I spent Tuesday with a contractor that sprays vineyards for growers and builds and repairs its own machines. It wants a trailed over-row sprayer that treats two rows from both sides in one pass, 40 a year. Each must carry 1,000 l of spray and at least 100 l of clean rinse water.

The machine runs in the alley between its two rows. Rows stand 1.8 to 3.0 m apart, posts reach 2.1 m, and the leaf wall runs from 0.6 to 2.0 m. At 1.8 m the wheels must stay 150 mm off each vine line. The driver must get from the narrowest to the widest setting within 15 s, from the seat. Air should leave at 40 m/s or more. Whatever travels beyond the rows will hit posts: it must give way below 120 N at its foot and return by itself.

Work is at 5 to 9 km/h over stones and ruts of up to 100 mm. On farm tracks the limit is 2.2 m wide. Empty mass: 1,600 kg at most. Copper, sulphur and the pressure washer are daily company.

The narrow tractors are given: category 2N lower links (28 mm pins, 683 mm between shoulders), up to 15 kN of pull, a 1 3/8 inch six-spline shaft at 540 rpm ending 580 mm ahead of the link pins, oil at 50 l/min and 200 bar, and 12 V. Headland turns need 50 degrees at the hitch. Moving parts are to be guarded to ISO 4254-1.

The build cost should stay under €35,000. They are welders and sheet-metal workers with a small plastics moulder that holds nothing over 1.3 m, and no single tool may cost more than €10,000.

**Design reasoning**

**Reaching over a vine and folding up again**

Two rows from both sides means four spraying faces: two in the alley facing outward, and two beyond the rows facing back. With rows at 3.0 m the vine line is 1.5 m from my centre, so the outer faces must reach about 2 m. On the track everything has to come inside 2.2 m.

A single telescopic stage looks cheapest. But a tube that reaches 2,039 mm from the middle and still overlaps its guide by 283 mm is 1,924 mm long. Drawn in to 739 mm, its tail would stand 1,185 mm out on the other side, wider than the limit and through the other arm's head. So each arm has two stages: a 65x65x4 tube with 800 mm of stroke, and a 50x50x4 tube inside it with 500 mm. The outer column's centre then travels from 819 to 2,119 mm. The two guides lie side by side, and the left half is the right half turned about the vertical, which saves a second set of parts.

I allow 70 kg for an outer fan, column and head. At full reach that is 70 x 9.81 x 1.72 m = 1.2 kN m at the guide's mouth, and about 1.4 kN m with the arm's own weight. On 18,700 mm³ this gives 75 MPa, which leaves S355 room for bumps. Acetal pads, 44 by 120 mm, carry each tail at about 1 MPa. A roller carries each mouth, and brass screws take up the side play.

The 15 s rules out hand cranks. At 100 mm/s the arm needs 8 s and the extension 5 s. The long arm cylinder is slender. Taken as plain 22 mm rod over its full 1,964 mm, it buckles at 6.2 kN, while 80 bar on a 35 mm bore pushes with 7.7 kN. A fork and keeper pin at the guide's mouth hold the barrel against bowing up or sideways, which leaves about 1,100 mm free and holds about 20 kN. Nothing holds it from below; there the thicker barrel has to keep it straight, which is to be worked out with the barrel's own stiffness and then tested. If that falls short, the fork needs a saddle under the barrel.

The whole boom rides on a mast of two 70x70x4 tubes, with 500 mm of lift from one single-acting cylinder. About 450 kg hangs there, or 4.4 kN; a 45 mm bore gives 19 kN at 120 bar. Braking at 0.6 g with the boom raised puts roughly 3.4 kN m into the mast at its upper mounting, just under 80 MPa in the two tubes.

**Air on 50 litres a minute**

One large fan on the frame would need ducts that telescope by 1,300 mm. I put a small fan over each column instead, with a short hose between them. Each has a 330 mm wheel on an 8.2 cm³ gear motor. At 4,000 rpm a motor swallows 33 l/min. Four in parallel would want 131 l/min, and the tractor has 50. In series they share one flow of 35 l/min, and pay in pressure: 4 x 43 = 172 bar, plus about 20 bar in hoses and valves. That is 192 of 200 bar, which is thin. A motor gives 5 N m at 43 bar, or 2.1 kW.

Each column ends in a strip of 52 holes of 20 mm, 16,300 mm² in all. I estimate 0.5 m³/s from each fan; with the jets contracting to 0.64 of the hole, that is 48 m/s.

A bare inlet would breathe more freely and clog less, yet a hand could reach the wheel with the lift down. So a 2 mm stainless disc, laser-cut into rings of 8 mm slots, covers each inlet on six M6 screws. Its slots leave 33,800 mm², against 36,600 mm² in the inlet's throat.

The columns are 304 sheet, 1.5 mm thick, because copper and sulphur would go through zinc at that gauge. One folded half shell, turned over, makes both sides, and rivets and four bolts close it. The scroll casings are double-curved. Rolling and welding them takes hours per fan, and a die for a casting this size goes past the tool limit, so they are sand cast in A356 from two patterns, 160 of each hand a year. Copper would pit the bare aluminium in time. The casings are therefore powder-coated inside and out, with their threads plugged, and the bearing housings in them are anodised, with the seats bored to allow for the layer.

The outer columns hang on a 40 mm pin. A gas spring of 2,500 N on a 55 mm arm holds each against a rubber buffer with 138 N m. At the foot, 1,833 mm below, that yields to 75 N; the column's own weight, almost straight below the pin, hardly changes this at first. As the column swings, the weight takes over: an estimated 37 kg, centred 0.88 m below the pin, needs 37 x 9.81 x 0.88 x sin 30° / (1.833 x cos 30°) = 101 N at the end of the 30 degree swing. The spring must add nothing there, so it is anchored to lie in line with the pin at that angle. On an arm that only shrank from 115 to 85 mm, a 1,400 N spring would bring the foot to about 176 N. At 20 degrees the arm is 21 mm, and the foot needs (2,500 x 0.021 + 319 x sin 20°) / (1.833 x cos 20°) = 94 N. It returns damped, though hardly in the first few degrees, where the arm is short. A shear bolt would be cheaper, but it doesn't return by itself.

**Carrying 2.6 tonnes down a 1.8 m alley**

Full, the machine weighs about 1,451 + 1,130 = 2,581 kg. A single axle passes a 100 mm stone on in full, and at 2.1 m from the middle the far boom tip dips by about 140 mm. Two wheels on a rocker each side halve that. One wheel on a stone with its neighbour in a rut makes 200 mm between them. On the 700 mm wheelbase 10 degrees either way would allow only 122 mm, so the rockers turn 17 degrees: 700 x sin 17° = 205 mm.

The tyres are 260 mm wide on a 1,110 mm track. The rocker pins slide in the axle tube for tracks of up to 1,210 mm. That wide setting loads them hardest: 12.6 kN x 0.30 m is 3.8 kN m, or about 180 MPa in a 60 mm pin. A bump that doubles it reaches 360 MPa, beyond S355, so these pins are 42CrMo4, with 6 mm fillets on both sides of the collar.

The rails are 80x160x10 box sections. Strength asks for less, but any twist in the frame is magnified at the boom. The frame is welded from sawn tube and laser-cut plate, then galvanised as one, so every closed box has vents.

For the hitch, a rigid yoke would twist the frame whenever tractor and sprayer lean differently. Mine steers 60 degrees about a kingpin and rolls 20 degrees about the line of travel. The 15 kN pull ends at an M24 nut: 15,000/353 = 42 MPa in the thread. The pump shaft has its wide-angle joint 300 mm behind the kingpin; at full lock it bends 47 degrees and shortens by 120 mm.

Stainless tanks would be dear to weld and heavy, so they are HDPE. The main tank is 1,440 mm long and the moulder stops at 1,300 mm, so it is moulded as two halves, whose inner ends are cut off, and butt-welded through the wall. It stands on its floor between rubber-faced stops, and its slotted lugs only hold it down, because plastic grows with heat. The rinse tank sits on a shelf above the pump.

**Lines, assembly and service**

Pump, motors, cylinders, valves, hubs and fittings are bought, so crews can replace them from stock. Oil climbs the right mast tube to a valve bank on the carriage. The lines to each outer fan run in one wrapped bundle through two steel eyes, with a spare loop that pays out. Spray valves switch through relays in a box on the dash.

The order is frame, axle and drawbar, tanks, dash, pump, mast, carriage, arms, and last the columns and fans, built on the bench. For service the pump comes out forward under the dash, once its hoses, its four bolts and the shaft are off.

**Against the hand-over note**

- Spray and rinse water, 1,000 and about 130 l: to be confirmed at the first filling.
- Rows of 1.8 to 3.0 m: met for the outer columns; at 3.0 m their outlets can stand 459 mm from the vine line. The inner columns move only by hand, on set bolts. Left in place, their outlets are 1,033 mm from it, and whether the air carries that far is to be tested.
- Posts of 2.1 m: met; the lowest roller is at 2,240 mm with the lift 130 mm up. In that position the air holes span 0.52 to 2.05 m, so the leaf wall is covered.
- Wheel clearance at 1.8 m: met, 215 mm, and 165 mm on the widest track.
- Width change: met for the outer columns at the set flows, 13 s with the stages one after the other; missed for the inner ones, which can't be moved from the seat. I'll ask the buyer whether they may stay put if their air carries 1,033 mm; otherwise each needs a cylinder and a longer slide that takes its fan along.
- Air at 40 m/s: to be tested with leaves in the air; 48 m/s is an estimate for bare inlets. Should the guards take 0.6 x 14.8² = 131 Pa of the 1,380 Pa behind the jets, about 46 m/s is left.
- Giving way below 120 N: met by calculation when driving forward, with 75 N at the foot where it breaks away and 101 N at 30 degrees; whether friction and the column's true weight keep it below 120 N all the way is to be tested. A hit higher up needs more. Missed in reverse, where it doesn't give way. Does the buyer back up with the arms out? Then the buffer must be sprung too.
- Stones and ruts of 100 mm: met with the frame level, 205 mm against the 200 mm of a stone beside a rut; missed by 25 mm if the tractor's links drop by 100 mm at the same moment. That pitches the frame by 2.5 degrees, 100 mm over 2,315 mm, and leaves 14.5 degrees or 175 mm before the rocker lands on its stop. More swing needs more room under the tank, which has to be worked out: the tyres have about 24 mm there at 17 degrees, and how far the full tank sags into that has to be checked. Whether the boom's welds last at 9 km/h isn't shown: the shocks have to be measured and the fatigue worked out from them.
- Track width: met on paper, about 2.0 m over the outer hoses and leads. How the spare loops hang with the arms fully in is to be tested.
- Empty mass: 1,451 kg by my weight list, before the brakes and the other changes still named here; to be weighed with them.
- Copper, sulphur and the pressure washer: to be tested, above all on the coated casings, where copper will pit the aluminium wherever the powder is chipped. The coating and the anodising add cost.
- Links, shaft and 50 degrees of turn: met, 60 degrees.
- Pull of 15 kN: met by calculation, 42 MPa at the nut; 7.5 kN x 0.30 m on 50,400 mm³ gives 45 MPa at the root of each yoke arm.
- Oil: flow met, 35 l/min for the fans and 2 x 5.8 for the arms make 46.6 of 50. Pressure isn't shown, as the 8 bar to spare hang on my guess of 20 bar for hoses and valves. That loss has to be worked out and measured; above 28 bar it takes wider hoses or slower fans. Cold oil will slow the fans.
- 12 V: met with the stages one after the other; three coils of 2.5 A and four valve drives of 1 A draw 11.5 A of the socket's 16 A.
- ISO 4254-1: missed. The pump's bowl overlaps the shaft guard by 60 mm with the shaft straight, but at full lock a gap opens on the outer side of the bend. The gap needs a flexible cone from bowl to shaft guard that stays closed at full lock; its size has to be worked out. The fan inlets are guarded: behind an 8 mm slot ISO 13857 asks for 20 mm, and the wheel lies 33 mm behind. How soon leaves clog the slots is to be tested.
- Cost and the tool limit: not costed; the whole build, the three tank moulds and the two casting patterns still have to be priced. Sand casting, the turned-round boom half, the repeated column shell and the bought hydraulics serve it.

The wheels have no brakes, so the tractor does all the stopping. A narrow tractor can be pushed downhill by 2.6 tonnes, so the hubs need brakes worked from its pedal; their size and connection have to be worked out within the 149 kg left, which the cone at the pump and any slides and cylinders for the inner columns must share. Stability on side slopes with the boom raised is also still to be tested.

The model that follows has no brakes and no cone at the pump yet, nor a sprung buffer, more rocker swing or slides that move the inner columns from the seat. I won't release it without the brakes and the cone, nor before the slope test is passed and the inner columns are either accepted by the buyer where they stand or made to move from the seat.

design.py (build123d, millimetres) builds the pieces and their assembly, and ends with product, the parts list, where each made piece names the folder of its shop programs. Part 1 of 6:

FILE: design.py
"""Trailed two-row over-row vineyard sprayer, 1000 l, tandem axle. x right, y forward, z up; origin on the ground under the mast."""
import functools
import math
from contextlib import contextmanager

from build123d import *


X, Y, Z = Vector(1, 0, 0), Vector(0, 1, 0), Vector(0, 0, 1)
SIDES = {-1: "left", 1: "right"}
ON_BASE = (Align.CENTER, Align.CENTER, Align.MIN)
VENT, WELD_GAP, EYE_PLAY = 12, 0.2, 0.5  # galvanising vents; play of a pin that is welded in, and beside a cylinder's eye
CLEAR = {4: 4.2, 5: 5.5, 6: 6.6, 8: 9, 10: 11, 12: 13.5, 16: 17.5, 20: 22}
RAIL_SLEEVE, HOOP_SLEEVE, HANGER_SLEEVE = (25, 3.5), (14, 1.5), (12, 1.5)  # welded in and dressed flush where a bolt clamps across a box section
SHIM_T, SOCKET_SHIM_T, PAD_SHIM_T = 3, 2, 1  # at the frame, in the hanger sockets and under the wear pads; picked on assembly from 1, 2 and 3, or left out, to suit the gap

# Frame. Box sections are (width, height, wall).
RAIL, RAIL_X, RAIL_Z, RAIL_Y0, RAIL_Y1 = (80, 160, 10), 250, 422, 60, 2200
FRAME_HALF, FRAME_TOP, FRAME_LOW = RAIL_X + RAIL[0] / 2, RAIL_Z + RAIL[1] / 2, RAIL_Z - RAIL[1] / 2
CROSS, CROSS_YS = (100, 100, 8), (480, 1050, 1560)
TAIL_T, NOSE_T, NOSE_H = 12, 20, 200
FLOOR_T, FLOOR_HALF, FLOOR_Y0, FLOOR_Y1, FLOOR_EAR = 8, 315, 285, 1640, (155, 240)
POST_T, POST_Y0, POST_Y1, POST_LOW, POST_TOP = 12, -78, 100, 330, 1262
POST_RIB, POST_RIB_YS, POST_RUNG_ZS = (22, 8), (14, 96), (687, 841, 1198)
POST_HOLE_Y, POST_HOLE_ZS = -55, (390, 720, 1020, 1090, 1160)
FOOT_T, FOOT_IN = 8, 125
DECK_T, DECK_Y0 = 10, 1690  # pump deck
DECK_TOP = FRAME_TOP + DECK_T
STAND, STAND_X, STAND_YS, SHELF_Z, SHELF_T = (50, 50, 5), 255, (1730, 2040), 930, 8
SHELF_HALF, SHELF_Y0, SHELF_Y1 = 420, 1660, 2070
PANEL_T, PANEL_Z0, PANEL_Z1 = 4, 600, 900
HOOP_Y, HOOP_TOP, HOOP_R = 2140, 1380, 160
DASH_T, DASH_Z0, DASH_Z1, DASH_BOLT_ZS = 6, 950, 1465, (990, 1205)
DASH_Y = HOOP_Y + STAND[0] / 2 + DASH_T
RUN_X, RUN_Z, RUN_BOLT = 138, 372, 52  # hose clamps under the cross members
OIL_RUNS = {"pressure": (11, 20), "tank": (-13, 22), "drain": (-32, 12), "lift": (31, 13)}  # outward from the clamp's middle, and diameter
SPRAY_RUNS = {"right section": (-23, 17), "left section": (-1, 17), "boom lead": (18, 9), "left lamp": (27, 6), "right lamp": (34, 6)}

# Tandem axle and wheels
TYRE_D, TYRE_W, TRACK, RIM_D, RIM_W = 584, 260, 1110, 304, 216
TREAD_RIBS, TREAD_BLOCKS, TREAD_DEPTH = 9, 44, 8
AXLE_Y, AXLE_Z, WHEELBASE, ROCK = 615, TYRE_D / 2, 700, 17
AXLE_D, AXLE_BORE, AXLE_HALF, AXLE_SCREW_XS, AXLE_STOP_X = 90, 60, 311, (200, 260), 114
PIN_COLLAR, PIN_SHANK, PIN_NOSE, PIN_NECK_D, PIN_SLIDE = (80, 8), 280, 36, 50, 50
PIN_FILLET, THRUST_T = 6, 8  # a tenth of the pin's diameter on both sides of its collar; axle tube and thrust ring are chamfered to clear it
CARRIER_L, CARRIER_T, CARRIER_BOLT_YS, CARRIER_BOLT_Z = 900, 15, (-345, -230, 230, 345), 442
CARRIER_X = FRAME_HALF + SHIM_T
ROCKER_T, ROCKER_X, ROCKER_TOP, BOSS_D, BOSS_BORE, BOSS_L, BUSH_LIP = 25, 358.5, 70, 90, 70, 90, 4
ROCK_STOP_D, ROCK_STOP_Y, ROCK_STOP_L = 40, 270, 105
ROCK_STOP_Z = (ROCKER_TOP + ROCK_STOP_D / 2 + ROCK_STOP_Y * math.sin(math.radians(ROCK))) / math.cos(math.radians(ROCK))
STUB_D, SEAL_D, STUB_FILLET, INNER_BEARING, OUTER_BEARING = 70, 65, 1.5, (55, 100, 22.75), (40, 80, 19.75)  # 30211 and 30208
SEAL_AT, INNER_AT, OUTER_AT, HUB_FACE, STUB_END = 75, 89, 171, 169, 226  # from the rocker's outer face; the tyre's middle lies within the outer bearing
AXLE_WASHER_T, CASTLE_H, CASTLE_HEX_H, CASTLE_CROWN_D, CASTLE_SLOT, SPLIT_PIN_D = 4, 27, 19, 34, 5.5, 5  # castle nut DIN 935 M24x1.5 with split pin ISO 1234
WHEEL_PCD, WHEEL_BORE, DISC_T, STUD_D, STUD_L, STUD_HOLE, STUD_SEAT = 205, 161, 6, 18, 32, 21.5, 27  # ISO 5711 six-hole wheel fixing: studs M18x1.5, countersunk holes
VALVE_R, VALVE_LEAN = 138, 50

# Drawbar, step and support wheel
NECK, NECK_Y1, FLANGE_T, FLANGE_BOLTS = (120, 120, 10), 2400, 20, [(x, z) for x in (-110, 110) for z in (-55, 55)]
PIVOT_Y, STEER, FORK_T, KINGPIN_D, YOKE_BOSS_D, YOKE_BORE = 2500, 60, 20, 40, 80, 50
YOKE_ARM, YOKE_SPREAD, YOKE_WEB_T, YOKE_END_T, YOKE_PLATE_T = (80, 80, 8), 60, 10, 20, 12
KNUCKLE, KNUCKLE_AT, ROLL, ROLL_BOSS_L, ROLL_ROOT_D, ROLL_STOP_R = (224, 100, 20), 65, 20, 150, 65, 80  # the yoke swivels about the line of travel
ROLL_WASHER_D, ROLL_WASHER_T, ROLL_NOSE = 80, 10, 42  # the whole pull of the drawbar goes through this washer
LINK_SPAN, LINK_PIN_D, LINK_PIN_L, LINK_Y, NOSE_Y = 683, 28, 95, 2930, 2968  # ISO 730 lower links, category 2N
LINCHPIN_HOLE, LINCHPIN_AT = 12, 56  # ISO 730: the hole's near edge lies 49 or more from the shoulder
STOP_D, STEER_STOP_AT = 25, 100
HOLDER_AT, HOLDER_T, HOLDER_FORK, HOLDER_RISE, HOLDER_PIN_D, HOLDER_BOSS = -75, 8, 49, 100, 12, (20, 3.5)  # folding rest of the cardan shaft, from the kingpin
STEP_GUIDE, STEP_BAR, STEP_YS, STEP_PULL, TREAD_W, TREAD_T = (40, 40, 4), (30, 30, 3), (1390, 1630), 200, 200, 3
STEP_GUIDE_L, STEP_SCREW_AT = 260, 25
JACK_X, JACK_Y, JACK_TOP, JACK_WHEEL_D, JACK_TRAVEL, JACK_LEAD = 440, 2130, 760, 200, 150, 4
JACK_BOLTS = [(y, z) for y in (-45, 45) for z in (-35, 35)]

# Tanks
TANK_WALL, TANK_HALF, TANK_TOP, TANK_LOW = 9, 570, 1495, FRAME_TOP + FLOOR_T
TANK_Y0, TANK_Y1, RINSE_Y0, RINSE_Y1 = 170, 1610, 1640, 2000
TANK_SEAM_Y, TANK_WASTE = 904, 16  # one chamber, butt-welded from two mouldings whose inner ends are cut off, as the moulder can't hold it whole
CROWN_Y, CROWN_R, ROOF_R, SHOULDER_R, FLANK_R, FLANK_Z, HOOD_EDGE_R = 1000, 2900, 1800, 330, 2200, 720, 60
SUMP_HALF, SUMP_TOP, BELLY_Z, TANK_EDGE_R = 270, 650, 755, 22
ARCH_HALF, ARCH_TOP, ARCH_DEPTH, NICHE_HALF, NICHE_TOP, NICHE_LOW, NICHE_DEPTH = 480, 1315, 45, 153, 1002, 765, 105
NECK_R, RECESS_EDGE_R = 16, 20
LID_X, LID_YS, NECK_D, NECK_TOP, MOUTH_D, LID_SCREW_R = -230, (665, 1280), 380, 1520, 300, 166
FILLER_AT, FILLER_D, FILLER_TOP, FILLER_MOUTH = (-150, 1800), 150, 1445, 80
GROOVE_XS, GROOVE_W, GROOVE_DEPTH, GROOVE_R = (-405, 0, 405), 170, 65, 30  # stiffen the front wall
WELL_Y, WELL, WELL_DEPTH, WELL_R, WELL_DRAFT, OUTLET_DROP = 1330, (210, 250), 35, 18, 4, 97  # suction well under the floor
WASHER_X, WASHER_YS, LEVEL_AT, LEVEL_L, ROOF_HOLE_D, ROOF_FLANGE_T = 60, (640, 1060, 1330), (200, 1450), 850, 34, 8
AGITATOR_AT, AGITATOR_D, AGITATOR_JETS, JET_D = (170, 610), 22, 16, 5
VENTURI_AT, BYPASS_AT, RETURN_AT, RINSE_OUTLET_AT = (-160, 670), (-216, 725), (170, 800), (-379, 996)
FITTING_D, FITTING_T, FITTING_HOLE, FITTING_THREAD, BYPASS_HOLE = 56, 4, 32, 36, 46  # spin-weld fittings of the agitator pipe and the bypass
BULKHEAD_D, BULKHEAD_OUT, BULKHEAD_IN, AGITATOR_FLOAT = 32, 34, 45, 10  # the pipe is clamped in the rear wall and slides in the front one as the tank grows
DRAIN_DROP, DRAIN_ROD, DRAIN_REACH, DRAIN_HANDLE, DRAIN_BEND, DRAIN_LUG_H = 147, 16, 500, 150, 32, 90  # the drain valve is worked from beside the right wheels
TANK_LUG_YS, TANK_LUG_Z, RINSE_LUG_XS, RINSE_LUG_Z, TANK_BOSS = (430, 1000, 1450), 585, (-120, 120), 1013, (50, 20)
TANK_PAD_T, TANK_SLEEVE_D, TANK_SLOT = 8, 17, 24  # the lugs only hold the tank down; in their slots it grows and shrinks
TANK_STOP_T, TANK_STOP_H, REAR_STOP_W = 10, 50, 100  # braking and surge go into these through the sump's bottom edge: 8 MPa in the wall at 0.6 g
STOP_PAD, STOP_PAD_XS, STOP_PAD_UP, TANK_FLOAT = (80, 30, 10), (135, 217), 30, 5  # rubber on the stops; at the rear the tank has room to grow

# Pump, filters, manifold and electrics
PUMP_Y, PUMP_Z, PUMP_FEET = 1900, 705, [(x, y) for x in (-110, 110) for y in (-70, 70)]
PTO_D, PTO_Y0, PTO_AHEAD, SPLINE_L = 35, 2040, 580, 72  # 1 3/8 inch six-spline power take-off; the tractor's stub ends 580 ahead of the link pins (ISO 730)
CARDAN_Y, CARDAN_HEAD, CARDAN_SWING, CARDAN_DROP, CARDAN_IN, CARDAN_OUT = 2200, 125, 50, 19, 250, 520  # the wide-angle joint's centre; the tractor's joint lies 125 from the far end
GUARD_D, BELL_D, BOWL_AHEAD = 80, 194, 35
FILTER_Y, FILTER_Z, CAN_Y, CAN_Z = 1885, 790, 1870, 670
SUCTION_D, FILTER_TAIL, FILTER_TAIL_OUT, FILTER_INLET_DROP = 38, 113, 95, 190
PUMP_INLET, PUMP_TAIL_L, SUCTION_LOOP_Y = (126, FILTER_Z - PUMP_Z, -165), 55, 1652  # the hose from the filter loops round behind the stand
MANIFOLD_Z, MANIFOLD_BOLT_XS, PLUG_Z, COUPLING_XS, SOCKET_XS = 1165, (-120, 120), 1420, (230, 155, 80, 5), (-220, -130)  # the tractor's lines plug in above the hoop, clear of yoke and shaft
COUPLING_TAIL, LIFT_FLOW_VALVE_L = 45, 90  # the lift's flow valve sits on the tail of its coupling, behind the dash
SOCKET_PCD = 52.3  # ISO 1724 socket, three screws
BOX, BOX_Z, BOX_WALL, BOX_FIX_XS = (170, 110, 50), 1050, 3, (-97, 97)
BOARD, BOARD_LIFT, BOARD_HOLES = (130, 80, 1.6), 10, [(x, y) for x in (-59, 59) for y in (-34, 34)]
GLAND_XS, TERMINAL_Y = (-50, -27, 0, 44), -29  # each gland lies in line with its terminal block

# Mast and lift
MAST, MAST_X, MAST_LOW, MAST_TOP = (70, 70, 4), 240, 480, 2030
FOOT_BEAM, MID_BEAM, MID_BEAM_Z, TOP_BEAM, TOP_BEAM_Z = (70, 80, 6), (60, 60, 6), 1270, (30, 65, 4), 1928
MAST_PAD_T, MAST_PAD_ZS, MAST_BOLT_Y, MAST_BOLT_DZ, MAST_SCREW_Z, BADGE_Z = 12, (615, 1125), 57, 25, 2003, 1945
LEG, LEG_LOW, LIFT_DOWN, LIFT_UP = (55, 55, 5), 1130, 130, 370
LIFT_PIN_ZS, LIFT_BARREL, LIFT_ROD, LIFT_GLAND_Z, LIFT_FORK, LIFT_PORTS, LIFT_TEE = (1335, 2182), 55, 25, 2010, 49, (50, 630), 88
RISER_TIE_ZS, LIFT_TIE_ZS, LUG_T = (1570, 1680), (790, 1045), 8
CHOCK_X, CHOCK_W, CHOCK_LOW, CHOCK_NOSE, CHOCK_TOP, CHOCK_TAB, TONGUE_T = 65, 82, 402, (80, 540), 607, 633, 6
PUCK_D, PUCK_H, PUCK_PEG, PUCK_BACK, GUIDE_PLAY = 30, 2, 16, 28, 0.2  # pucks and tail pads are shimmed to the tube that they run in, which is bought with its inner bead scarfed
PAD_W, TAIL_PAD_L, MOUTH_PAD_L = 44, 120, 80  # acetal wear pads in the telescopes

# Boom. Each half is laid out along its own x from the middle; the left half is the right half turned about z.
BOOM_Y, BOOM_Z, GUIDE_OFF = 30, 2320, 55
GUIDE, GUIDE_BACK, GUIDE_MOUTH = (80, 80, 4), -610, 398
ARM, ARM_L, ARM_IN, ARM_STROKE = (65, 65, 4), 1360, 675, 800
EXTENSION, EXTENSION_L, EXTENSION_IN, EXTENSION_STROKE = (50, 50, 4), 1200, 64, 500
ARM_OUT, EXTENSION_OUT = {-1: 715, 1: 800}, {-1: 135, 1: 0}
CHEEK_T, CHEEK_L, ROLLER_AT, GUIDE_SCREWS = 10, 72, (25, -52.5), ((-20, -11), (-52, 11))
RAM_Z, RAM_BASE, RAM_GLAND, RAM_EYE_BACK, RAM_BARREL, RAM_ROD = 92, -504, 522, 15, 45, 22
RAM_PORT_UP, RAM_FORK_BACK, RAM_FORK, RAM_FORK_W, RAM_FORK_T, RAM_KEEPER_Z = 48, 35, 48, 30, 6, 121
SLEEVE, SLEEVE_L, SLEEVE_BACK, SLEEVE_PIN, SLEEVE_PORT = (50, 50, 2.5), 645, 30, 622, 475
SMALL_BARREL, SMALL_BORE, SMALL_ROD, SMALL_EYE_BACK, SMALL_FORK, SMALL_TAIL, SMALL_HOME, SMALL_PORT = 36, 28, 22, 39, 24, 20, 60, (10, 7)
SLEEVE_OFF, SLEEVE_UP, SMALL_COLLAR = (ARM[0] + SLEEVE[0]) / 2 + CHEEK_T, 2.5, 41  # the barrel hangs on its two pins, 2 clear of the sleeve all round, and low under its oil pipe
BASE_PIN_D, BASE_PIN_L, BASE_PIN_HOLE, BASE_SPLIT_PIN_D = 12, 60, 54.5, 3.2  # clevis pin ISO 2341 B
BOOM_DECK_T, BOOM_DECK_HALF, BOOM_DECK_Y0, BOOM_DECK_Y1 = 10, 300, -70, 290
BOOM_DECK_Z = BOOM_Z - GUIDE[1] / 2 - BOOM_DECK_T
BANK_Y, BANK_BOLT_XS, TEE_AT = 240, (-130, 130), (225, 165)
CROSS_TUBE, CROSS_TUBE_Y, CROSS_TUBE_Z, CROSS_TUBE_L, STAY_X = (50, 50, 5), -143, 2233, 800, 110
SLIDER, SLIDER_L, SOCKET, SOCKET_Z0, SOCKET_Z1, SOCKET_BOLT_ZS = (65, 65, 5), 140, (50, 50, 3), 2125, 2340, (2143, 2322)
SLIDER_OFF = (SLIDER[0] - 2 * SLIDER[2] - CROSS_TUBE[0]) / 2  # half its play: the set bolts draw it down onto the cross tube
FAN_POST, FAN_POST_OFF, CAP_T, CAP_BOLT = (50, 50, 4), 105, 6, 42
WRAP_D, WRAP_YS = 50, {-1: 175, 1: 235}  # the wrapped bundles of hoses to the outer fans
WRAP_ROD, WRAP_EYE_R, WRAP_EYE_Z, WRAP_EYE_FOOT = 14, 40, 2522, 50  # both slide through an eye on each inner fan post

# Arm heads and breakaways, from the outer column's centre
HEAD_IN, HEAD_T, HEAD_TOP = -80, 12, 2440
WRAP_CLAMP, WRAP_BOLT, WRAP_SHELF, WRAP_SHELF_Y0 = (86, 66, 30), 33, (40, 6), 130  # a DIN 3015-1 clamp of group 7 holds the end of the wrapped bundle
SWING_BOX, SWING_BOX_Z, SWING_L = (50, 50, 4), 2235, 190
SWING_Y, SWING_Z, SWING, SWING_BOSS_D, SWING_BOSS_L, SWING_COLLAR = -80, 2330, 30, 70, 100, (60, 8)  # the pivot lies beside the fan's outlet, so that the hose bends and isn't crushed
LEVER_X, LEVER_T, BUFFER, BUFFER_CHEEK_T, BUFFER_REACHES = -36, 20, (40, 20), 12, (130, 108)
SPRING_ARM, SPRING_BEARING, SPRING_ANCHOR, SPRING_D, SPRING_ROD, SPRING_EYE, POST_D = 80, 35, (235, 20), 28, 14, 18, 25  # from the pivot; at full swing the spring lies in line with it and adds no force

# Fans, from the shaft: x forward, y up, z toward the motor
INNER_FAN, OUTER_FAN, OUTER_TILT, OUTER_POST_Y = (274, -215, 2656), (-160, 2585), 20, 60
SCROLL_R, SCROLL_STEP, SCROLL_HALF, SCROLL_EDGE_R, SCROLL_WALL, SCROLL_DRAFT = 232, 10, 58, 40, 4.5, 2
RIM_WIDTH, RIM_T, RIM_BOLTS, INLET_R, INLET_FLARE, INLET_LIP, PLATE_BOLT_R = 20, 5, 13, 108, 18, 28, 150
OUTLET_X, OUTLET_Y, OUTLET_D, OUTLET_L, CUFF, RIM_RUN_OUT = -168, -170, 132, 28, 44, 18
THROAT_BOLTS = ((-168, -90, 61), (-156, -138, 66))
GRILLE_D, GRILLE_T, GRILLE_SLOT, GRILLE_BAR, GRILLE_ROWS, GRILLE_SPOKES = 320, 2, 8, 2.5, 10, 12  # inlet guard; ISO 13857 asks for 20 behind a slot of 8, and the wheel lies 33 behind
MOTOR_PLATE_D, MOTOR_PLATE_T, RIB_Y, RIB_T, RIB_NOSE, UPRIGHT_RIB_X, UPRIGHT_RIB_H = 330, 4, 113, 5, 305, 70, 30
MOTOR_BOLTS, MOTOR_PILOT, MOTOR_SHAFT = [(x, y) for x in (-48, 48) for y in (-36, 36)], 36.5, 15  # group 2 gear motor, European flange and parallel shaft
MOTOR_REACH, MOTOR_SHOULDER, MOTOR_KEY, MOTOR_KEY_L = 36.5, 6.5, 4, 25
ELBOW_UP, ELBOW_STUB, BEND_RISE, BEND_R, BEND_REACH = 17, 34, 41, 22, 64
DRAIN_UP, DRAIN_TAIL, TEE_UP, TEE_L, TEE_TAIL, TEE_LEAN = 14, 45, 30, 48, 60, 25
MOTOR_FLANGE, MOTOR_BODY, MOTOR_COVER = 22, (100, 86, 65), 20
WHEEL_D, WHEEL_EYE, BLADES, BLADE_H, BLADE_T, BLADE_R, BLADE_ARC, BACK_Z, BACK_T = 330, 212, 8, 40, 2, 120, 38, 20, 3
FAN_BEARING, FAN_BEARING_Z, HUB_SCREW_R = (30, 55, 13), 30, 31  # 6006
SEAT_PLAY, SEAT_FLOAT, SEAT_GROOVE, PILOT_PLAY = 0.03, 1, (58.2, 2.5), 1  # the motor's shaft locates the wheel along its axis, and the bearing across it; an O-ring stops the outer ring creeping
HOSE_WALL, HOSE_ROOT, HOSE_RIB, HOSE_PITCH, BAND_AT, SOCK_L, OUTER_PUSH = 1, 139, 147, 18, 34, 30, 20

# Air columns, from the hose: x toward the vines, y forward, z up from the middle
INNER_COLUMN, OUTER_COLUMN_Y, COLUMN_L, COLUMN_Z, SKIN, SKIN_R = (307, -383), -140, 1580, 1287, 1.5, 2
SPINE, LIP, THROAT, FACET_R = -99, 160, 20, 12
FACETS = [(-78, SKIN / 2), (-70, 34), (-48, 61), (-17, 75), (19, 75), (54, 63), (128, THROAT + SKIN / 2)]
SPINE_RIVET_X, SPINE_RIVETS, SPINE_PITCH, END_RIVET, LIP_BOLT_X, LIP_BOLT_ZS = -89, 13, 130, 10, 144, (-690, -230, 230, 690)
SPARE_HOLES = [(90, z) for z in (-610, 0, 610)] + [(0, z) for z in (-418, 418)]
AIR_HOLES, AIR_PITCH, AIR_HOLE_D, TAB_W, TAB_H = 52, 30, 20, 22, 19
SPIGOT_H, VANE_X, VANE_ROD, VANE_W = 50, 85, 8, 44
HANGER, HANGER_AT, INNER_HANGER_LOW, OUTER_HANGER_LOW = (40, 40, 3), (-82, 185), -650, -787
BRACKET_T, BRACKET_H, BRACKET_ZS, BRACKET_BOLT_DZ = 3, 150, (-4.5 * SPINE_PITCH, 5.5 * SPINE_PITCH), 50
BAR_D, BAR_AT, BAR_Z0, BAR_Z1, NOZZLES, NOZZLE_Z0, NOZZLE_PITCH, BAR_STAY_ZS = 16, (88, 76), -715, 700, 6, -660, 260, (-590, -10, 590)
BAR_WALL, STAY_T, CLAMP_REACH, STRUT_T, STRUT_ZS = 2, 8, 24, 4, LIP_BOLT_ZS[1:3]
LAMP, LAMP_AT, LAMP_SCREW_XS, LAMP_BASE_H, LAMP_BOW, LAMP_RIM = (92, 84, 48), (-60, -557), (-28, 28), 24, 5, 3
LAMP_PLATE_T, LAMP_PLATE_XS, LAMP_BRACKET_T, LAMP_BRACKET_H, LAMP_BRACKET_SCREWS = 6, (-12, 16), 3, 44, ((7, -11), (7, 11))
TRIANGLE_SIDE, TRIANGLE_T, TRIANGLE_RIM, TRIANGLE_AT, TRIANGLE_SCREW_ZS = 160, 6.5, 3, (-3, -758), (-735, -675)
LAMP_LEAD_D, LAMP_LEAD_X, LAMP_TIE_ZS = 6, -94, (-400, -130, 130, 400)
SKID, SKID_R, SKID_STAY, SKID_TOP, SKID_LOW = (30, 10), 100, 155, 55, -110


# ---------------------------------------------------------------- Sketches and stock shapes

def sin(angle):
    return math.sin(math.radians(angle))


def cos(angle):
    return math.cos(math.radians(angle))


def around(radius, count, start=0):
    return [(radius * cos(start + 360 * k / count), radius * sin(start + 360 * k / count)) for k in range(count)]


def outline(corners):
    """The face inside corners (x, y) or (x, y, radius)."""
    arcs = []
    for k, corner in enumerate(corners):
        before, here, after = (Vector(*p[:2]) for p in (corners[k - 1], corner, corners[(k + 1) % len(corners)]))
        radius = corner[2] if len(corner) > 2 else 0
        u, v = (before - here).normalized(), (after - here).normalized()
        half = u.get_angle(v) / 2
        leg = radius * cos(half) / sin(half)
        arcs.append((here + u * leg, here + (u + v).normalized() * (radius / sin(half) - radius), here + v * leg))
    edges = []
    for (start, middle, end), following in zip(arcs, arcs[1:] + arcs[:1]):
        if (end - start).length > 1e-6:
            edges.append(Edge.make_three_point_arc(start, middle, end))
        if (following[0] - end).length > 1e-6:
            edges.append(Edge.make_line(end, following[0]))
    face = Face(Wire(edges))
    return face if face.normal_at().Z > 0 else -face


def oblong(x0, x1, y0, y1, radius=0):
    return [(x0, y0, radius), (x1, y0, radius), (x1, y1, radius), (x0, y1, radius)]


def mirrored(half):
    """Corners on +x, and their images on -x."""
    return half + [(-p[0], *p[1:]) for p in half[::-1] if p[0]]


def folded(line, thickness, radius):
    """The section of a sheet whose middle follows line, bent to that inside radius, or to a corner's own (x, y, radius)."""
    points, left, right = [Vector(*p[:2]) for p in line], [], []
    ways = [(b - a).normalized() for a, b in zip(points, points[1:])]
    for k, point in enumerate(points):
        before, after = ways[max(k - 1, 0)], ways[min(k, len(ways) - 1)]
        normal = Z.cross(before + after).normalized()
        shift, turn = normal * (thickness / 2 / normal.dot(Z.cross(after))), before.cross(after).Z
        inside = line[k][2] if len(line[k]) > 2 else radius
        radii = (0, 0) if abs(turn) < 1e-9 else (inside, inside + thickness)[::1 if turn > 0 else -1]
        left.append(((point + shift).X, (point + shift).Y, radii[0]))
        right.append(((point - shift).X, (point - shift).Y, radii[1]))
    return outline(right + left[::-1])


def rod(start, end, d, sides=0):
    """A cylinder from start to end, or a prism of that many sides and d across its flats."""
    way = Vector(end) - Vector(start)
    seat = Plane(start, z_dir=way)
    if not sides:
        return Solid.make_cylinder(d / 2, way.length, seat)
    return Solid.extrude(seat * outline(around(d / 2 / cos(180 / sides), sides, 180 / sides)), way)


def block(x0, x1, y0, y1, z0, z1, radius=0):
    return Solid.extrude(Pos(0, 0, z0) * outline(oblong(x0, x1, y0, y1, radius)), Z * (z1 - z0))


def plate(corners, thickness, holes=(), windows=()):
    """A flat piece about z = 0, with round holes (x, y, d) and windows; a number in place of corners gives a disc."""
    with BuildPart() as piece:
        with BuildSketch():
            add(outline(corners)) if isinstance(corners, list) else Circle(corners / 2)
            for x, y, d in holes:
                with Locations((x, y)):
                    Circle(d / 2, mode=Mode.SUBTRACT)
            for window in windows:
                add(outline(window), mode=Mode.SUBTRACT)
        extrude(amount=thickness / 2, both=True)
    return piece.part


def tube(section, length, through=(), one_wall=()):
    """Box section, round tube (d, wall) or round bar (d,) along z from 0. Holes are (way, z, offset, d): through both walls, or through the wall on that side."""
    with BuildPart() as piece:
        with BuildSketch():
            if len(section) == 3:
                width, height, wall = section
                RectangleRounded(width, height, 2 * wall)
                RectangleRounded(width - 2 * wall, height - 2 * wall, wall, mode=Mode.SUBTRACT)
            else:
                Circle(section[0] / 2)
                if len(section) == 2:
                    Circle(section[0] / 2 - section[1], mode=Mode.SUBTRACT)
        extrude(amount=length)
        reach = max(section)
        for holes, back in ((through, reach), (one_wall, 0)):
            for way, z, off, d in holes:
                centre = Z * z + (Y if way.X else X) * off
                add(rod(centre - way * back, centre + way * reach, d), mode=Mode.SUBTRACT)
    return piece.part


def turned(profile):
    """Corners (radius, z), revolved about z."""
    with BuildPart() as piece:
        with BuildSketch(Plane.XZ):
            add(outline(profile))
        revolve(axis=Axis.Z)
    return piece.part


def ring(bore, d, z0, z1):
    return turned([(bore / 2, z0), (d / 2, z0), (d / 2, z1), (bore / 2, z1)])


def unit(bodies, hollows=()):
    """The outside of a bought unit."""
    with BuildPart() as piece:
        for body in bodies:
            add(body)
        for hollow in hollows:
            add(hollow, mode=Mode.SUBTRACT)
    return piece.part


def vents(length, way):
    return [(way, z, 0, VENT) for z in (25, length - 25)]


# ---------------------------------------------------------------- Frame

def make_rail():
    length = RAIL_Y1 - RAIL_Y0
    bolts = [(X, AXLE_Y + y - RAIL_Y0, CARRIER_BOLT_Z - RAIL_Z, RAIL_SLEEVE[0]) for y in CARRIER_BOLT_YS]
    return tube(RAIL, length, bolts, vents(length, -Y))


def make_rail_sleeve():
    return tube(RAIL_SLEEVE, RAIL[0])


def make_cross_member():
    length = 2 * RAIL_X - RAIL[0]
    return tube(CROSS, length, one_wall=vents(length, X) + [(-Y, length / 2 + s * RUN_X + k * RUN_BOLT, 0, 8) for s in SIDES for k in SIDES])


RUN_UP = FRAME_TOP - CROSS[1] - RUN_Z


def hose_clamp(runs):
    bores = [rod((x, -15, 0), (x, 15, 0), d) for x, d in runs.values()] + [rod((s * RUN_BOLT, 0, -RUN_UP), (s * RUN_BOLT, 0, RUN_UP), CLEAR[8]) for s in SIDES]
    return unit([block(-RUN_BOLT - 10, RUN_BOLT + 10, -15, 15, -RUN_UP, RUN_UP, 4)], bores)


def make_oil_clamp():
    return hose_clamp(OIL_RUNS)


def make_spray_clamp():
    return hose_clamp(SPRAY_RUNS)


def make_tail_plate():
    return plate(oblong(-FRAME_HALF, FRAME_HALF, -RAIL[1] / 2, RAIL[1] / 2, 4), TAIL_T)


def make_nose_plate():
    return plate(oblong(-FRAME_HALF - 10, FRAME_HALF + 10, -NOSE_H / 2, RAIL[1] / 2 + 10, 10), NOSE_T, [(x, z, CLEAR[20]) for x, z in FLANGE_BOLTS])


def make_cradle_floor():
    drains, x, y = [(x, y, 40) for x in (-100, 100) for y in (FLOOR_Y0 + 60, 765)], WELL[0] / 2 + 30, WELL[1] / 2 + 30
    corners = mirrored([(FLOOR_EAR[0], FLOOR_Y0, 10), (*FLOOR_EAR, 10), (FLOOR_HALF, FLOOR_EAR[1], 15), (FLOOR_HALF, FLOOR_Y1, 15)])
    return plate(corners, FLOOR_T, drains, [oblong(-x, x, WELL_Y - y, WELL_Y + y, 50)])


def tank_stop(width):
    return plate(mirrored([(width / 2, 0), (width / 2, TANK_STOP_H, 5)]), TANK_STOP_T)


def make_front_stop():
    return tank_stop(2 * SUMP_HALF)


def make_rear_stop():
    return tank_stop(REAR_STOP_W)


def make_stop_pad():
    return plate(oblong(-STOP_PAD[0] / 2, STOP_PAD[0] / 2, -STOP_PAD[1] / 2, STOP_PAD[1] / 2), STOP_PAD[2])


def tank_lug(slot, high=TANK_LUG_Z - TANK_LOW):
    with BuildPart() as piece:
        with BuildSketch():
            add(outline(mirrored([(55, 0), (36, high + 25, 18)])))
            with Locations((0, high)):
                SlotCenterToCenter(slot, CLEAR[16], mode=Mode.SUBTRACT) if slot else Circle(CLEAR[16] / 2, mode=Mode.SUBTRACT)
        extrude(amount=LUG_T / 2, both=True)
    return piece.part


def make_tank_lug():
    return tank_lug(0)


def make_slotted_tank_lug():
    return tank_lug(TANK_SLOT)


def make_drain_lug():
    return tank_lug(TANK_SLOT, DRAIN_LUG_H)


def mast_bolt_zs():
    return [z + dz for z in MAST_PAD_ZS for dz in (-MAST_BOLT_DZ, MAST_BOLT_DZ)]


def make_rear_post():
    corners = [(POST_Y0 + 30, POST_LOW), (160, POST_LOW, 5), (160, FRAME_TOP, 5), (POST_Y1 + 6, 730, 100), (POST_Y1 + 6, POST_TOP, 15), (POST_Y0, POST_TOP, 20), (POST_Y0, POST_LOW + 45, 10)]
    return plate(corners, POST_T, [(POST_HOLE_Y, z, 13) for z in POST_HOLE_ZS] + [(MAST_BOLT_Y, z, CLEAR[12]) for z in mast_bolt_zs()])


def make_post_rib():
    return plate([(0, POST_LOW + 10), (POST_RIB[0], POST_LOW + 50), (POST_RIB[0], POST_TOP - 30), (0, POST_TOP - 8)], POST_RIB[1])


def make_post_rung():
    return plate(oblong(0, POST_RIB[0], POST_RIB_YS[0] + POST_RIB[1] / 2, POST_RIB_YS[1] - POST_RIB[1] / 2), POST_RIB[1])


def make_post_foot():
    return plate([(FRAME_HALF, POST_Y0 + 32), (FRAME_HALF, RAIL_Y0 - TAIL_T), (FOOT_IN, RAIL_Y0 - TAIL_T), (FOOT_IN, 25, 8), (FOOT_IN + 60, POST_Y0 + 32, 10)], FOOT_T)


def make_mast_shelf():
    return plate(oblong(-FRAME_HALF, FRAME_HALF, -43, RAIL_Y0 - TAIL_T), FOOT_T, [(x, 0, 20) for x in (-MAST_X, MAST_X)])


def make_pump_deck():
    corners = mirrored([(FRAME_HALF, RAIL_Y1 - 10, 10), (FRAME_HALF, DECK_Y0, 10), (210, DECK_Y0, 10), (180, DECK_Y0 + 45, 20)])
    return plate(corners, DECK_T, [(x, PUMP_Y + y, CLEAR[12]) for x, y in PUMP_FEET], [oblong(-205, 205, 2030, 2170, 25)])


def make_stand():
    length = SHELF_Z - DECK_TOP
    return tube(STAND, length, one_wall=vents(length, Y))


def make_rinse_shelf():
    return plate(oblong(-SHELF_HALF, SHELF_HALF, SHELF_Y0, SHELF_Y1, 30), SHELF_T)


def make_side_panel():
    """Takes the suction filter on the left and the hand-wash can on the right."""
    holes = [(FILTER_Y + y, FILTER_Z + 55, CLEAR[8]) for y in (-45, 45)] + [(CAN_Y + y, CAN_Z, CLEAR[8]) for y in (-70, 70)]
    return plate(oblong(STAND_YS[0] - 5, STAND_YS[1] + 5, PANEL_Z0, PANEL_Z1, 8), PANEL_T, holes)


def make_hoop():
    high, (side, _, wall) = HOOP_TOP - DECK_TOP, STAND
    with BuildPart() as piece:
        with BuildLine(Plane.XZ):
            FilletPolyline((-STAND_X, 0), (-STAND_X, high), (STAND_X, high), (STAND_X, 0), radius=HOOP_R)
        with BuildSketch():
            with Locations((-STAND_X, 0)):
                RectangleRounded(side, side, 2 * wall)
                RectangleRounded(side - 2 * wall, side - 2 * wall, wall, mode=Mode.SUBTRACT)
        sweep()
        for x in (-STAND_X, STAND_X):
            for z in DASH_BOLT_ZS:
                add(rod((x, -side, z - DECK_TOP), (x, side, z - DECK_TOP), HOOP_SLEEVE[0]), mode=Mode.SUBTRACT)
            add(rod((x, 0, 25), (x, side, 25), VENT), mode=Mode.SUBTRACT)
    return piece.part


def make_hoop_sleeve():
    return tube(HOOP_SLEEVE, STAND[1])


def make_dash_plate():
    holes = [(x, z, CLEAR[10]) for x in (-STAND_X, STAND_X) for z in DASH_BOLT_ZS] + [(x, MANIFOLD_Z, CLEAR[10]) for x in MANIFOLD_BOLT_XS] + [(x, BOX_Z, 5) for x in BOX_FIX_XS]
    ports = [(x, PLUG_Z, 20.5) for x in COUPLING_XS] + [(x, PLUG_Z, d) for x, d in zip(SOCKET_XS, (16.5, 20.5))] + [(SOCKET_XS[0] + x, PLUG_Z + z, 5) for x, z in around(SOCKET_PCD / 2, 3, 60)]
    return plate(oblong(-280, 280, DASH_Z0, DASH_Z1, 15), DASH_T, holes + ports)


def make_jack_pad():
    return plate(oblong(-62, 62, -55, 55, 8), 15, [(y, z, 12) for y, z in JACK_BOLTS])


# ---------------------------------------------------------------- Tandem axle and wheels

def make_axle_tube():
    """One half, bored for its rocker pin; the halves are butt-welded at z = 0."""
    with BuildPart() as piece:
        add(turned([(AXLE_BORE / 2, 0), (AXLE_D / 2 - 8, 0), (AXLE_D / 2, 5), (AXLE_D / 2, AXLE_HALF), (AXLE_BORE / 2 + PIN_FILLET, AXLE_HALF), (AXLE_BORE / 2, AXLE_HALF - PIN_FILLET)]))
        add([rod((0, 0, z), (0, -AXLE_D, z), 16) for z in (AXLE_STOP_X, *AXLE_SCREW_XS)], mode=Mode.SUBTRACT)
    return piece.part


def make_axle_carrier():
    holes = [(0, 0, AXLE_D + WELD_GAP)] + [(y, CARRIER_BOLT_Z - AXLE_Z, CLEAR[16]) for y in CARRIER_BOLT_YS]
    return plate(mirrored([(70, -70, 60), (CARRIER_L / 2, 95, 15), (CARRIER_L / 2, 204, 15)]), CARRIER_T, holes)


def make_axle_shim():
    """Lies under a pair of the carrier's bolts."""
    half = (CARRIER_BOLT_YS[1] - CARRIER_BOLT_YS[0]) / 2
    return plate(oblong(-half - 30, half + 30, -35, 35, 6), SHIM_T, [(s * half, 0, CLEAR[16]) for s in SIDES])


def make_rocker_stop():
    return tube((ROCK_STOP_D,), ROCK_STOP_L)


def make_rocker():
    end = WHEELBASE / 2 + 68
    holes = [(0, 0, BOSS_D + WELD_GAP)] + [(s * WHEELBASE / 2, 0, STUB_D + WELD_GAP) for s in SIDES]
    return plate(mirrored([(0, -92, 300), (end, -66, 55), (end, ROCKER_TOP, 55)]), ROCKER_T, holes)


def boss_profile(bore, d, length):
    """The seat of the two bushes is bored after welding."""
    return [(bore / 2 + 1, 0), (d / 2 - 1, 0), (d / 2, 1), (d / 2, length - 1), (d / 2 - 1, length), (bore / 2 + 1, length), (bore / 2, length - 1), (bore / 2, 1)]


def make_rocker_boss():
    return turned(boss_profile(BOSS_BORE, BOSS_D, BOSS_L))


def flanged_bush(bore, d, lip_d, length):
    return turned([(bore / 2, -BUSH_LIP), (lip_d / 2, -BUSH_LIP), (lip_d / 2, 0), (d / 2, 0), (d / 2, length - 1), (d / 2 - 0.5, length), (bore / 2, length)])


def make_rocker_bush():
    return flanged_bush(AXLE_BORE, BOSS_BORE + 0.09, BOSS_D - 4, 36)


JOURNAL_L = THRUST_T + BOSS_L + 2 * BUSH_LIP + 0.6
PIN_NECK = tuple(AXLE_STOP_X - AXLE_HALF - PIN_COLLAR[1] + z for z in (-PIN_SLIDE - 8, 10))


def make_rocker_pin():
    """Carries the rocker between its collar and a washer. Its shank slides in the axle tube, for tracks of 1110 to 1210; a stop bolt in the neck keeps it from coming out."""
    (collar, back), journal, shank_r, tip = PIN_COLLAR, AXLE_BORE / 2 - 0.1, AXLE_BORE / 2 - 0.2, JOURNAL_L + PIN_NOSE
    with BuildPart() as piece:
        add(turned([(0, -back - PIN_SHANK), (shank_r - 2, -back - PIN_SHANK), (shank_r, 2 - back - PIN_SHANK), (shank_r, -back, PIN_FILLET), (collar / 2, -back), (collar / 2, 0), (journal, 0, PIN_FILLET),
                    (journal, JOURNAL_L - 1), (journal - 1, JOURNAL_L), (12, JOURNAL_L), (12, tip - 2), (10, tip), (0, tip)]))
        add(ring(PIN_NECK_D, collar, *PIN_NECK), mode=Mode.SUBTRACT)
    return piece.part


def make_thrust_ring():
    """Lies over the pin's fillet, and gives the rocker's bush a flat face."""
    bore, r = AXLE_BORE / 2, PIN_COLLAR[0] / 2
    return turned([(bore + PIN_FILLET, 0), (r, 0), (r, THRUST_T), (bore, THRUST_T), (bore, PIN_FILLET)])


CASTLE_AT = OUTER_AT + OUTER_BEARING[2] + AXLE_WASHER_T
SPLIT_PIN_AT = CASTLE_AT + (CASTLE_HEX_H + CASTLE_H) / 2


def make_stub_axle():
    back, inner, outer, neck = -ROCKER_T - 10, INNER_BEARING[0] / 2, OUTER_BEARING[0] / 2, OUTER_AT + OUTER_BEARING[2] - 1
    with BuildPart() as piece:
        add(turned([(0, back), (STUB_D / 2 - 1, back), (STUB_D / 2, back + 1), (STUB_D / 2, SEAL_AT - 10), (SEAL_D / 2, SEAL_AT - 3), (SEAL_D / 2, INNER_AT - 1), (SEAL_D / 2 - 1, INNER_AT), (inner, INNER_AT, STUB_FILLET),
                    (inner, INNER_AT + 28), (outer, OUTER_AT - 6), (outer, neck - 1), (outer - 1, neck), (12, neck), (12, STUB_END - 1.5), (10.5, STUB_END), (0, STUB_END)]))
        add(rod((0, -outer, SPLIT_PIN_AT), (0, outer, SPLIT_PIN_AT), SPLIT_PIN_D), mode=Mode.SUBTRACT)
    return piece.part


def make_axle_nut():
    """Run up until the bearings bind, and backed off to the next slot."""
    slots = [Rot(0, 0, a) * block(-CASTLE_SLOT / 2, CASTLE_SLOT / 2, -CASTLE_CROWN_D, CASTLE_CROWN_D, CASTLE_HEX_H, CASTLE_H) for a in (0, 60, 120)]
    return unit([hexagon(24, 0, CASTLE_HEX_H), rod((0, 0, 0), (0, 0, CASTLE_H), CASTLE_CROWN_D)], [rod((0, 0, 0), (0, 0, CASTLE_H), 24), *slots])


def taper_ring(bearing, cup):
    """Cone with its rollers, or cup; the cone's large end lies at z = 0."""
    bore, d, width = bearing
    large, small = d / 2 - 4, d / 2 - 8
    if cup:
        return turned([(large + 0.05, 0), (d / 2, 0), (d / 2, width), (small + 0.05, width)])
    return turned([(bore / 2, 0, 2), (large, 0), (small, width), (bore / 2, width)])


HUB_END = 215


def make_wheel_hub():
    seat, inner, outer = INNER_AT + INNER_BEARING[2], INNER_BEARING[1] / 2 - 0.01, OUTER_BEARING[1] / 2 - 0.01
    body = turned([(inner, SEAL_AT - 2), (60, SEAL_AT - 2), (60, HUB_FACE - 28), (72, HUB_FACE - 16), (122, HUB_FACE - 16), (122, HUB_FACE), (WHEEL_BORE / 2 - 0.2, HUB_FACE), (WHEEL_BORE / 2 - 0.2, HUB_FACE + 7),
                   (WHEEL_BORE / 2 - 1.2, HUB_FACE + 8), (52, HUB_FACE + 8), (49, HUB_END), (outer, HUB_END), (outer, OUTER_AT), (35, OUTER_AT), (45, seat), (inner, seat)])
    return unit([body] + [rod((x, y, HUB_FACE - 1), (x, y, HUB_FACE + STUD_L), STUD_D) for x, y in around(WHEEL_PCD / 2, 6)])


def make_wheel_nut():
    """Its cone lies below z = 0, in the rim's countersink."""
    sunk = (STUD_SEAT - STUD_HOLE) / 2
    return unit([turned([(0, -sunk), (STUD_HOLE / 2, -sunk), (STUD_SEAT / 2, 0), (15, 0), (15, 3), (0, 3)]), rod((0, 0, 3), (0, 0, 20), 24, 6)], [rod((0, 0, -sunk), (0, 0, 20), STUD_D)])


def make_hub_cap():
    r, top = OUTER_BEARING[1] / 2, STUB_END + 8
    return turned([(r - 1.5, HUB_END - 8), (r, HUB_END - 8), (r, HUB_END), (r + 3, HUB_END), (r + 3, HUB_END + 2), (r, HUB_END + 2), (r - 2, top, 8), (0, top), (0, top - 1.5), (r - 3.4, top - 1.5, 6.5), (r - 1.5, HUB_END)])


WHEEL_MID = TRACK / 2 - ROCKER_X - ROCKER_T / 2

def make_rim():
    r, half, disc = RIM_D / 2, RIM_W / 2, HUB_FACE - WHEEL_MID
    band = [(r + 15, -half - 12), (r + 15, -half - 2), (r - 2, -half - 2), (r - 2, -half + 28), (r - 10, -half + 40), (r - 10, -half + 55), (r - 18, -half + 67)]
    with BuildPart() as piece:
        with BuildSketch(Plane.XZ):
            add(folded(band + [(x, -z) for x, z in band[::-1]], 4, 1))
        revolve(axis=Axis.Z)
        add(ring(WHEEL_BORE, RIM_D - 36, disc, disc + DISC_T))
        face, sunk = disc + DISC_T, (STUD_SEAT - STUD_HOLE) / 2
        hole = turned([(0, disc), (STUD_HOLE / 2, disc), (STUD_HOLE / 2, face - sunk), (STUD_SEAT / 2, face), (0, face)])
        add([Pos(x, y) * hole for x, y in around(WHEEL_PCD / 2, 6)], mode=Mode.SUBTRACT)
        foot, way = Vector(0, VALVE_R, half - 61), Vector(0, -sin(VALVE_LEAN), cos(VALVE_LEAN))
        add([rod(foot, foot + way * 16, 13), rod(foot, foot + way * 38, 8)])  # tyre valve
    return piece.part


def make_tyre():
    r, bead, half, wide = TYRE_D / 2 - TREAD_DEPTH, RIM_D / 2, RIM_W / 2, TYRE_W / 2
    pitch, step = (TYRE_W - 16) / TREAD_RIBS, 360 / TREAD_BLOCKS
    middles = [(rib - TREAD_RIBS // 2) * pitch for rib in range(TREAD_RIBS)]
    roots = [r - round(14 * (z / middles[-1]) ** 4) for z in middles]
    crown = [(root, z + s * pitch / 2) for z, root in zip(middles[::-1], roots) for s in (1, -1)]
    crown = [p for k, p in enumerate(crown) if crown.count(p) == 1]
    side = [(bead, half - 20), (bead, half), (bead + 19, half), (bead + 30, wide - 8, 20), (r - 55, wide + 1, 90)]
    inside = [(r - 12, 45, 190), (r - 27, wide - 18, 14), (r - 55, wide - 10, 60), (bead + 28, half - 10, 10)]
    flip = lambda corners: [(p[0], -p[1], *p[2:]) for p in corners[::-1]]
    with BuildPart() as piece:
        with BuildSketch(Plane.XZ):
            add(outline(side + crown + flip(side) + flip(inside) + inside))
        revolve(axis=Axis.Z)
        blocks = []
        for rib, (z, root) in enumerate(zip(middles, roots)):
            top = root + TREAD_DEPTH - 0.6
            lug = Solid.extrude(Pos(0, -3, z - pitch / 2 + 2.5) * outline([(root - 3, -16), (top, -15), (top, 15), (root - 3, 16)]), (0, 6, pitch - 5))
            blocks += [lug.rotate(Axis.Z, step * (k + rib % 2 / 2)) for k in range(TREAD_BLOCKS)]
        add(Compound(blocks), clean=False)
    return piece.part


# ---------------------------------------------------------------- Drawbar, step and support wheel

NECK_Y0 = RAIL_Y1 + NOSE_T + FLANGE_T
YOKE_BOSS_L = NECK[1] - 2 * BUSH_LIP - 1
YOKE_HALF = LINK_SPAN / 2 - YOKE_END_T
KINGPIN_L, KINGPIN_HEAD = NECK[1] + 2 * FORK_T, 18
ROLL_AT, ROLL_JOURNAL_L = KNUCKLE_AT + KNUCKLE[2], ROLL_BOSS_L + 2 * BUSH_LIP + 0.6
YOKE_MIDDLE, YOKE_BOX_L = ROLL_AT + ROLL_JOURNAL_L / 2, ROLL_BOSS_L - 2 * YOKE_PLATE_T - 10
HOLDER_UP = KINGPIN_HEAD + HOLDER_T / 2


def steer_stop():
    """Meets the back of the knuckle plate at full lock."""
    back = KNUCKLE_AT - STOP_D / 2
    return STEER_STOP_AT * cos(STEER) + back * sin(STEER), back * cos(STEER) - STEER_STOP_AT * sin(STEER)


def make_neck_flange():
    return plate(oblong(-145, 145, -88, 88, 15), FLANGE_T, [(0, 0, 60)] + [(x, z, CLEAR[20]) for x, z in FLANGE_BOLTS])


def make_neck_tube():
    return tube(NECK, NECK_Y1 - NECK_Y0)


def make_fork_plate():
    x, y = steer_stop()
    return plate(mirrored([(32, NECK_Y1 - PIVOT_Y - 55, 5), (x + 23, y - 28, 15), (x + 23, y + 16, 15), (45, 60, 45)]), FORK_T, [(0, 0, KINGPIN_D)])


def make_steer_stop():
    return tube((STOP_D,), NECK[1])


def make_cardan_holder():
    """y from its hinge. Raised past the upright, its notch carries the shaft's guard."""
    r = GUARD_D / 2 + 3
    notch = (PUMP_Z - GUARD_D / 2 - RAIL_Z - KINGPIN_L / 2 - HOLDER_UP + HOLDER_T / 2 * cos(HOLDER_RISE)) / sin(HOLDER_RISE)
    return plate(mirrored([(20, HOLDER_BOSS[0] / 2), (20, 45, 20), (r + 16, notch - 15, 30), (r + 16, notch + 60, 6), (r, notch + 60, 6), (r, notch, r - 3)]), HOLDER_T)


def make_holder_boss():
    return tube(HOLDER_BOSS, HOLDER_FORK - 2 * EYE_PLAY)


def holder_stop():
    """From the hinge: the bar that the raised holder leans on."""
    out, off = 30, (HOLDER_T + HOLDER_PIN_D) / 2
    return out * cos(HOLDER_RISE) - off * sin(HOLDER_RISE), out * sin(HOLDER_RISE) + off * cos(HOLDER_RISE)


def make_holder_lug():
    y, z = holder_stop()
    return plate([(y - 22, -HOLDER_UP), (24, -HOLDER_UP), (18, 14, 12), (y + 8, z + 13, 10), (y - 14, z + 13, 10)], LUG_T, [(0, 0, HOLDER_PIN_D + 0.5)])


def make_holder_stop():
    return tube((HOLDER_PIN_D,), HOLDER_FORK)


def make_yoke_boss():
    return turned(boss_profile(YOKE_BORE, YOKE_BOSS_D, YOKE_BOSS_L))


def make_yoke_bush():
    return flanged_bush(KINGPIN_D, YOKE_BORE + 0.08, YOKE_BOSS_D - 10, 36)


def make_kingpin():
    r, tip = KINGPIN_D / 2 - 0.08, -KINGPIN_L - PIN_NOSE
    with BuildPart() as piece:
        add(turned([(0, KINGPIN_HEAD), (26, KINGPIN_HEAD), (27.5, KINGPIN_HEAD - 1.5), (27.5, 0), (r, 0), (r, 1 - KINGPIN_L), (r - 1, -KINGPIN_L), (12, -KINGPIN_L), (12, tip + 2), (10, tip), (0, tip)]))
        add(rod((0, -30, 9), (0, 30, 9), 8), mode=Mode.SUBTRACT)  # for a tommy bar
    return piece.part


YOKE_ARM_L = (YOKE_HALF - NECK[0] / 2) / sin(YOKE_SPREAD)


def make_yoke_arm():
    mitre = (cos(YOKE_SPREAD), 0, sin(YOKE_SPREAD))
    with BuildPart() as piece:
        add(Pos(0, 0, -YOKE_ARM[0]) * tube(YOKE_ARM, YOKE_ARM_L + 2 * YOKE_ARM[0]))
        split(bisect_by=Plane((0, 0, 0), z_dir=mitre), keep=Keep.TOP)
        split(bisect_by=Plane((0, 0, YOKE_ARM_L), z_dir=mitre), keep=Keep.BOTTOM)
    return piece.part


def make_yoke_web():
    return plate(mirrored([(52, -54, 48), (72, KNUCKLE_AT)]), YOKE_WEB_T, [(0, 0, YOKE_BOSS_D + WELD_GAP)])


def make_knuckle_plate():
    half, high, thickness = KNUCKLE[0] / 2, KNUCKLE[1] / 2, KNUCKLE[2]
    return plate(oblong(-half, half, -high, high, 20), thickness, [(0, 0, ROLL_ROOT_D + WELD_GAP)] + [(s * ROLL_STOP_R, 0, STOP_D) for s in SIDES])


def make_roll_pin():
    back, root, r, tip = -KNUCKLE[2] - 12, ROLL_ROOT_D / 2, AXLE_BORE / 2 - 0.1, ROLL_JOURNAL_L + ROLL_NOSE
    return turned([(0, back), (root - 1, back), (root, back + 1), (root, 0), (r, 0), (r, ROLL_JOURNAL_L - 1), (r - 1, ROLL_JOURNAL_L), (12, ROLL_JOURNAL_L), (12, tip - 2), (10, tip), (0, tip)])


def make_roll_washer():
    return plate(ROLL_WASHER_D, ROLL_WASHER_T, [(0, 0, 25)])


def make_roll_stop():
    return tube((STOP_D,), 40)


def make_roll_boss():
    return turned(boss_profile(BOSS_BORE, BOSS_D, ROLL_BOSS_L))


def make_yoke_box():
    return tube(NECK, YOKE_BOX_L)


def make_yoke_front_plate():
    half = NECK[0] / 2 - 4
    return plate(oblong(-half, half, -half, half, 16), YOKE_PLATE_T, [(0, 0, BOSS_D + WELD_GAP)])


def make_yoke_stop_plate():
    """The ends of its two slots limit the roll."""
    half, play = NECK[1] / 2 + 6, 1.5
    sweep = ROLL - math.degrees((play - 0.1) / ROLL_STOP_R)
    with BuildPart() as piece:
        with BuildSketch():
            add(outline(mirrored([(62, -half, 30), (110, -42, 30), (110, 42, 30), (62, half, 30)])))
            Circle((BOSS_D + WELD_GAP) / 2, mode=Mode.SUBTRACT)
            for bearing in (0, 180):
                with BuildLine(mode=Mode.PRIVATE) as track:
                    CenterArc((0, 0), ROLL_STOP_R, bearing - sweep, 2 * sweep)
                SlotArc(track.wire(), STOP_D + 2 * play, mode=Mode.SUBTRACT)
        extrude(amount=YOKE_PLATE_T / 2, both=True)
    return piece.part


def make_yoke_end():
    start = PIVOT_Y + YOKE_HALF - 75
    return plate([(start, -52, 8), (NOSE_Y, -38, 34), (NOSE_Y, 38, 34), (start, 52, 8)], YOKE_END_T, [(LINK_Y, 0, LINK_PIN_D)])


def make_link_pin():
    r = LINK_PIN_D / 2
    with BuildPart() as piece:
        add(turned([(0, -YOKE_END_T - 8), (r - 1, -YOKE_END_T - 8), (r, -YOKE_END_T - 7), (r, LINK_PIN_L - 28), (r - 3, LINK_PIN_L - 22), (0, LINK_PIN_L - 22)]))
        add(rod((0, -r, LINCHPIN_AT), (0, r, LINCHPIN_AT), LINCHPIN_HOLE), mode=Mode.SUBTRACT)
    return piece.part


STEP_CATCH = STEP_GUIDE_L + STEP_PULL + 6.5
STEP_BAR_L = TREAD_W + STEP_GUIDE_L + STEP_PULL + 25


def make_step_guide():
    return tube(STEP_GUIDE, STEP_GUIDE_L, one_wall=[(-Y, STEP_SCREW_AT, 0, CLEAR[10])])


def make_wing_screw():
    wings = Solid.extrude(Plane.XZ.offset(-2.5) * outline(mirrored([(8, 2), (25, 12, 6), (25, 25, 6), (12, 25, 4), (4, 11)])), -Y * 5)
    return unit([shank(10, 20), turned([(0, 0), (10, 0), (8, 12), (0, 12)]), wings])


def make_step_bar():
    return tube(STEP_BAR, STEP_BAR_L, [(Y, TREAD_W + STEP_CATCH, 0, CLEAR[8])])


def make_step_tread():
    half = (STEP_YS[1] - STEP_YS[0]) / 2 + 28
    with BuildPart() as piece:
        with BuildSketch():
            add(folded([(-half, -32), (-half, TREAD_T / 2), (half, TREAD_T / 2), (half, -32)], TREAD_T, TREAD_T + 1))
        extrude(amount=TREAD_W / 2, both=True)
        with Locations(Plane.XZ), GridLocations(45, 50, 4, 3):
            Cylinder(12, 20, mode=Mode.SUBTRACT)
    return piece.part


JACK_LOW = 385


def make_jack_tube():
    face = FRAME_HALF + 15 - JACK_X
    flange = [block(face, face + 8, -60, 60, RAIL_Z - 52, RAIL_Z + 52), block(face + 8, -22, -15, 15, RAIL_Z - 30, RAIL_Z + 50)]
    holes = [rod((face, y, RAIL_Z + z), (face + 8, y, RAIL_Z + z), CLEAR[12]) for y, z in JACK_BOLTS]
    bores = [rod((0, 0, JACK_LOW), (0, 0, JACK_TOP), 20.2), rod((0, 0, JACK_LOW), (0, 0, 520), 46.4, 4), rod((0, 0, 520), (0, 0, 540 + JACK_TRAVEL), 52, 4), rod((0, 0, 600), (0, 0, JACK_TOP - 10), 40)]
    return unit([rod((0, 0, JACK_LOW), (0, 0, JACK_TOP), 60, 4), *flange], holes + bores)


def make_jack_leg():
    r = JACK_WHEEL_D / 2
    fork = [block(-44, 44, -25, 25, 2 * r + 12, 2 * r + 22), rod((-44, 0, r), (44, 0, r), 20)] + [block(x, x + 6, -25, 25, r - 22, 2 * r + 14) for x in (-44, 38)]
    return unit([rod((0, 0, 2 * r + 20), (0, 0, 520), 46, 4), rod((0, 0, 520), (0, 0, 540), 51, 4), *fork], [rod((0, 0, 260), (0, 0, 540), 20.2)])
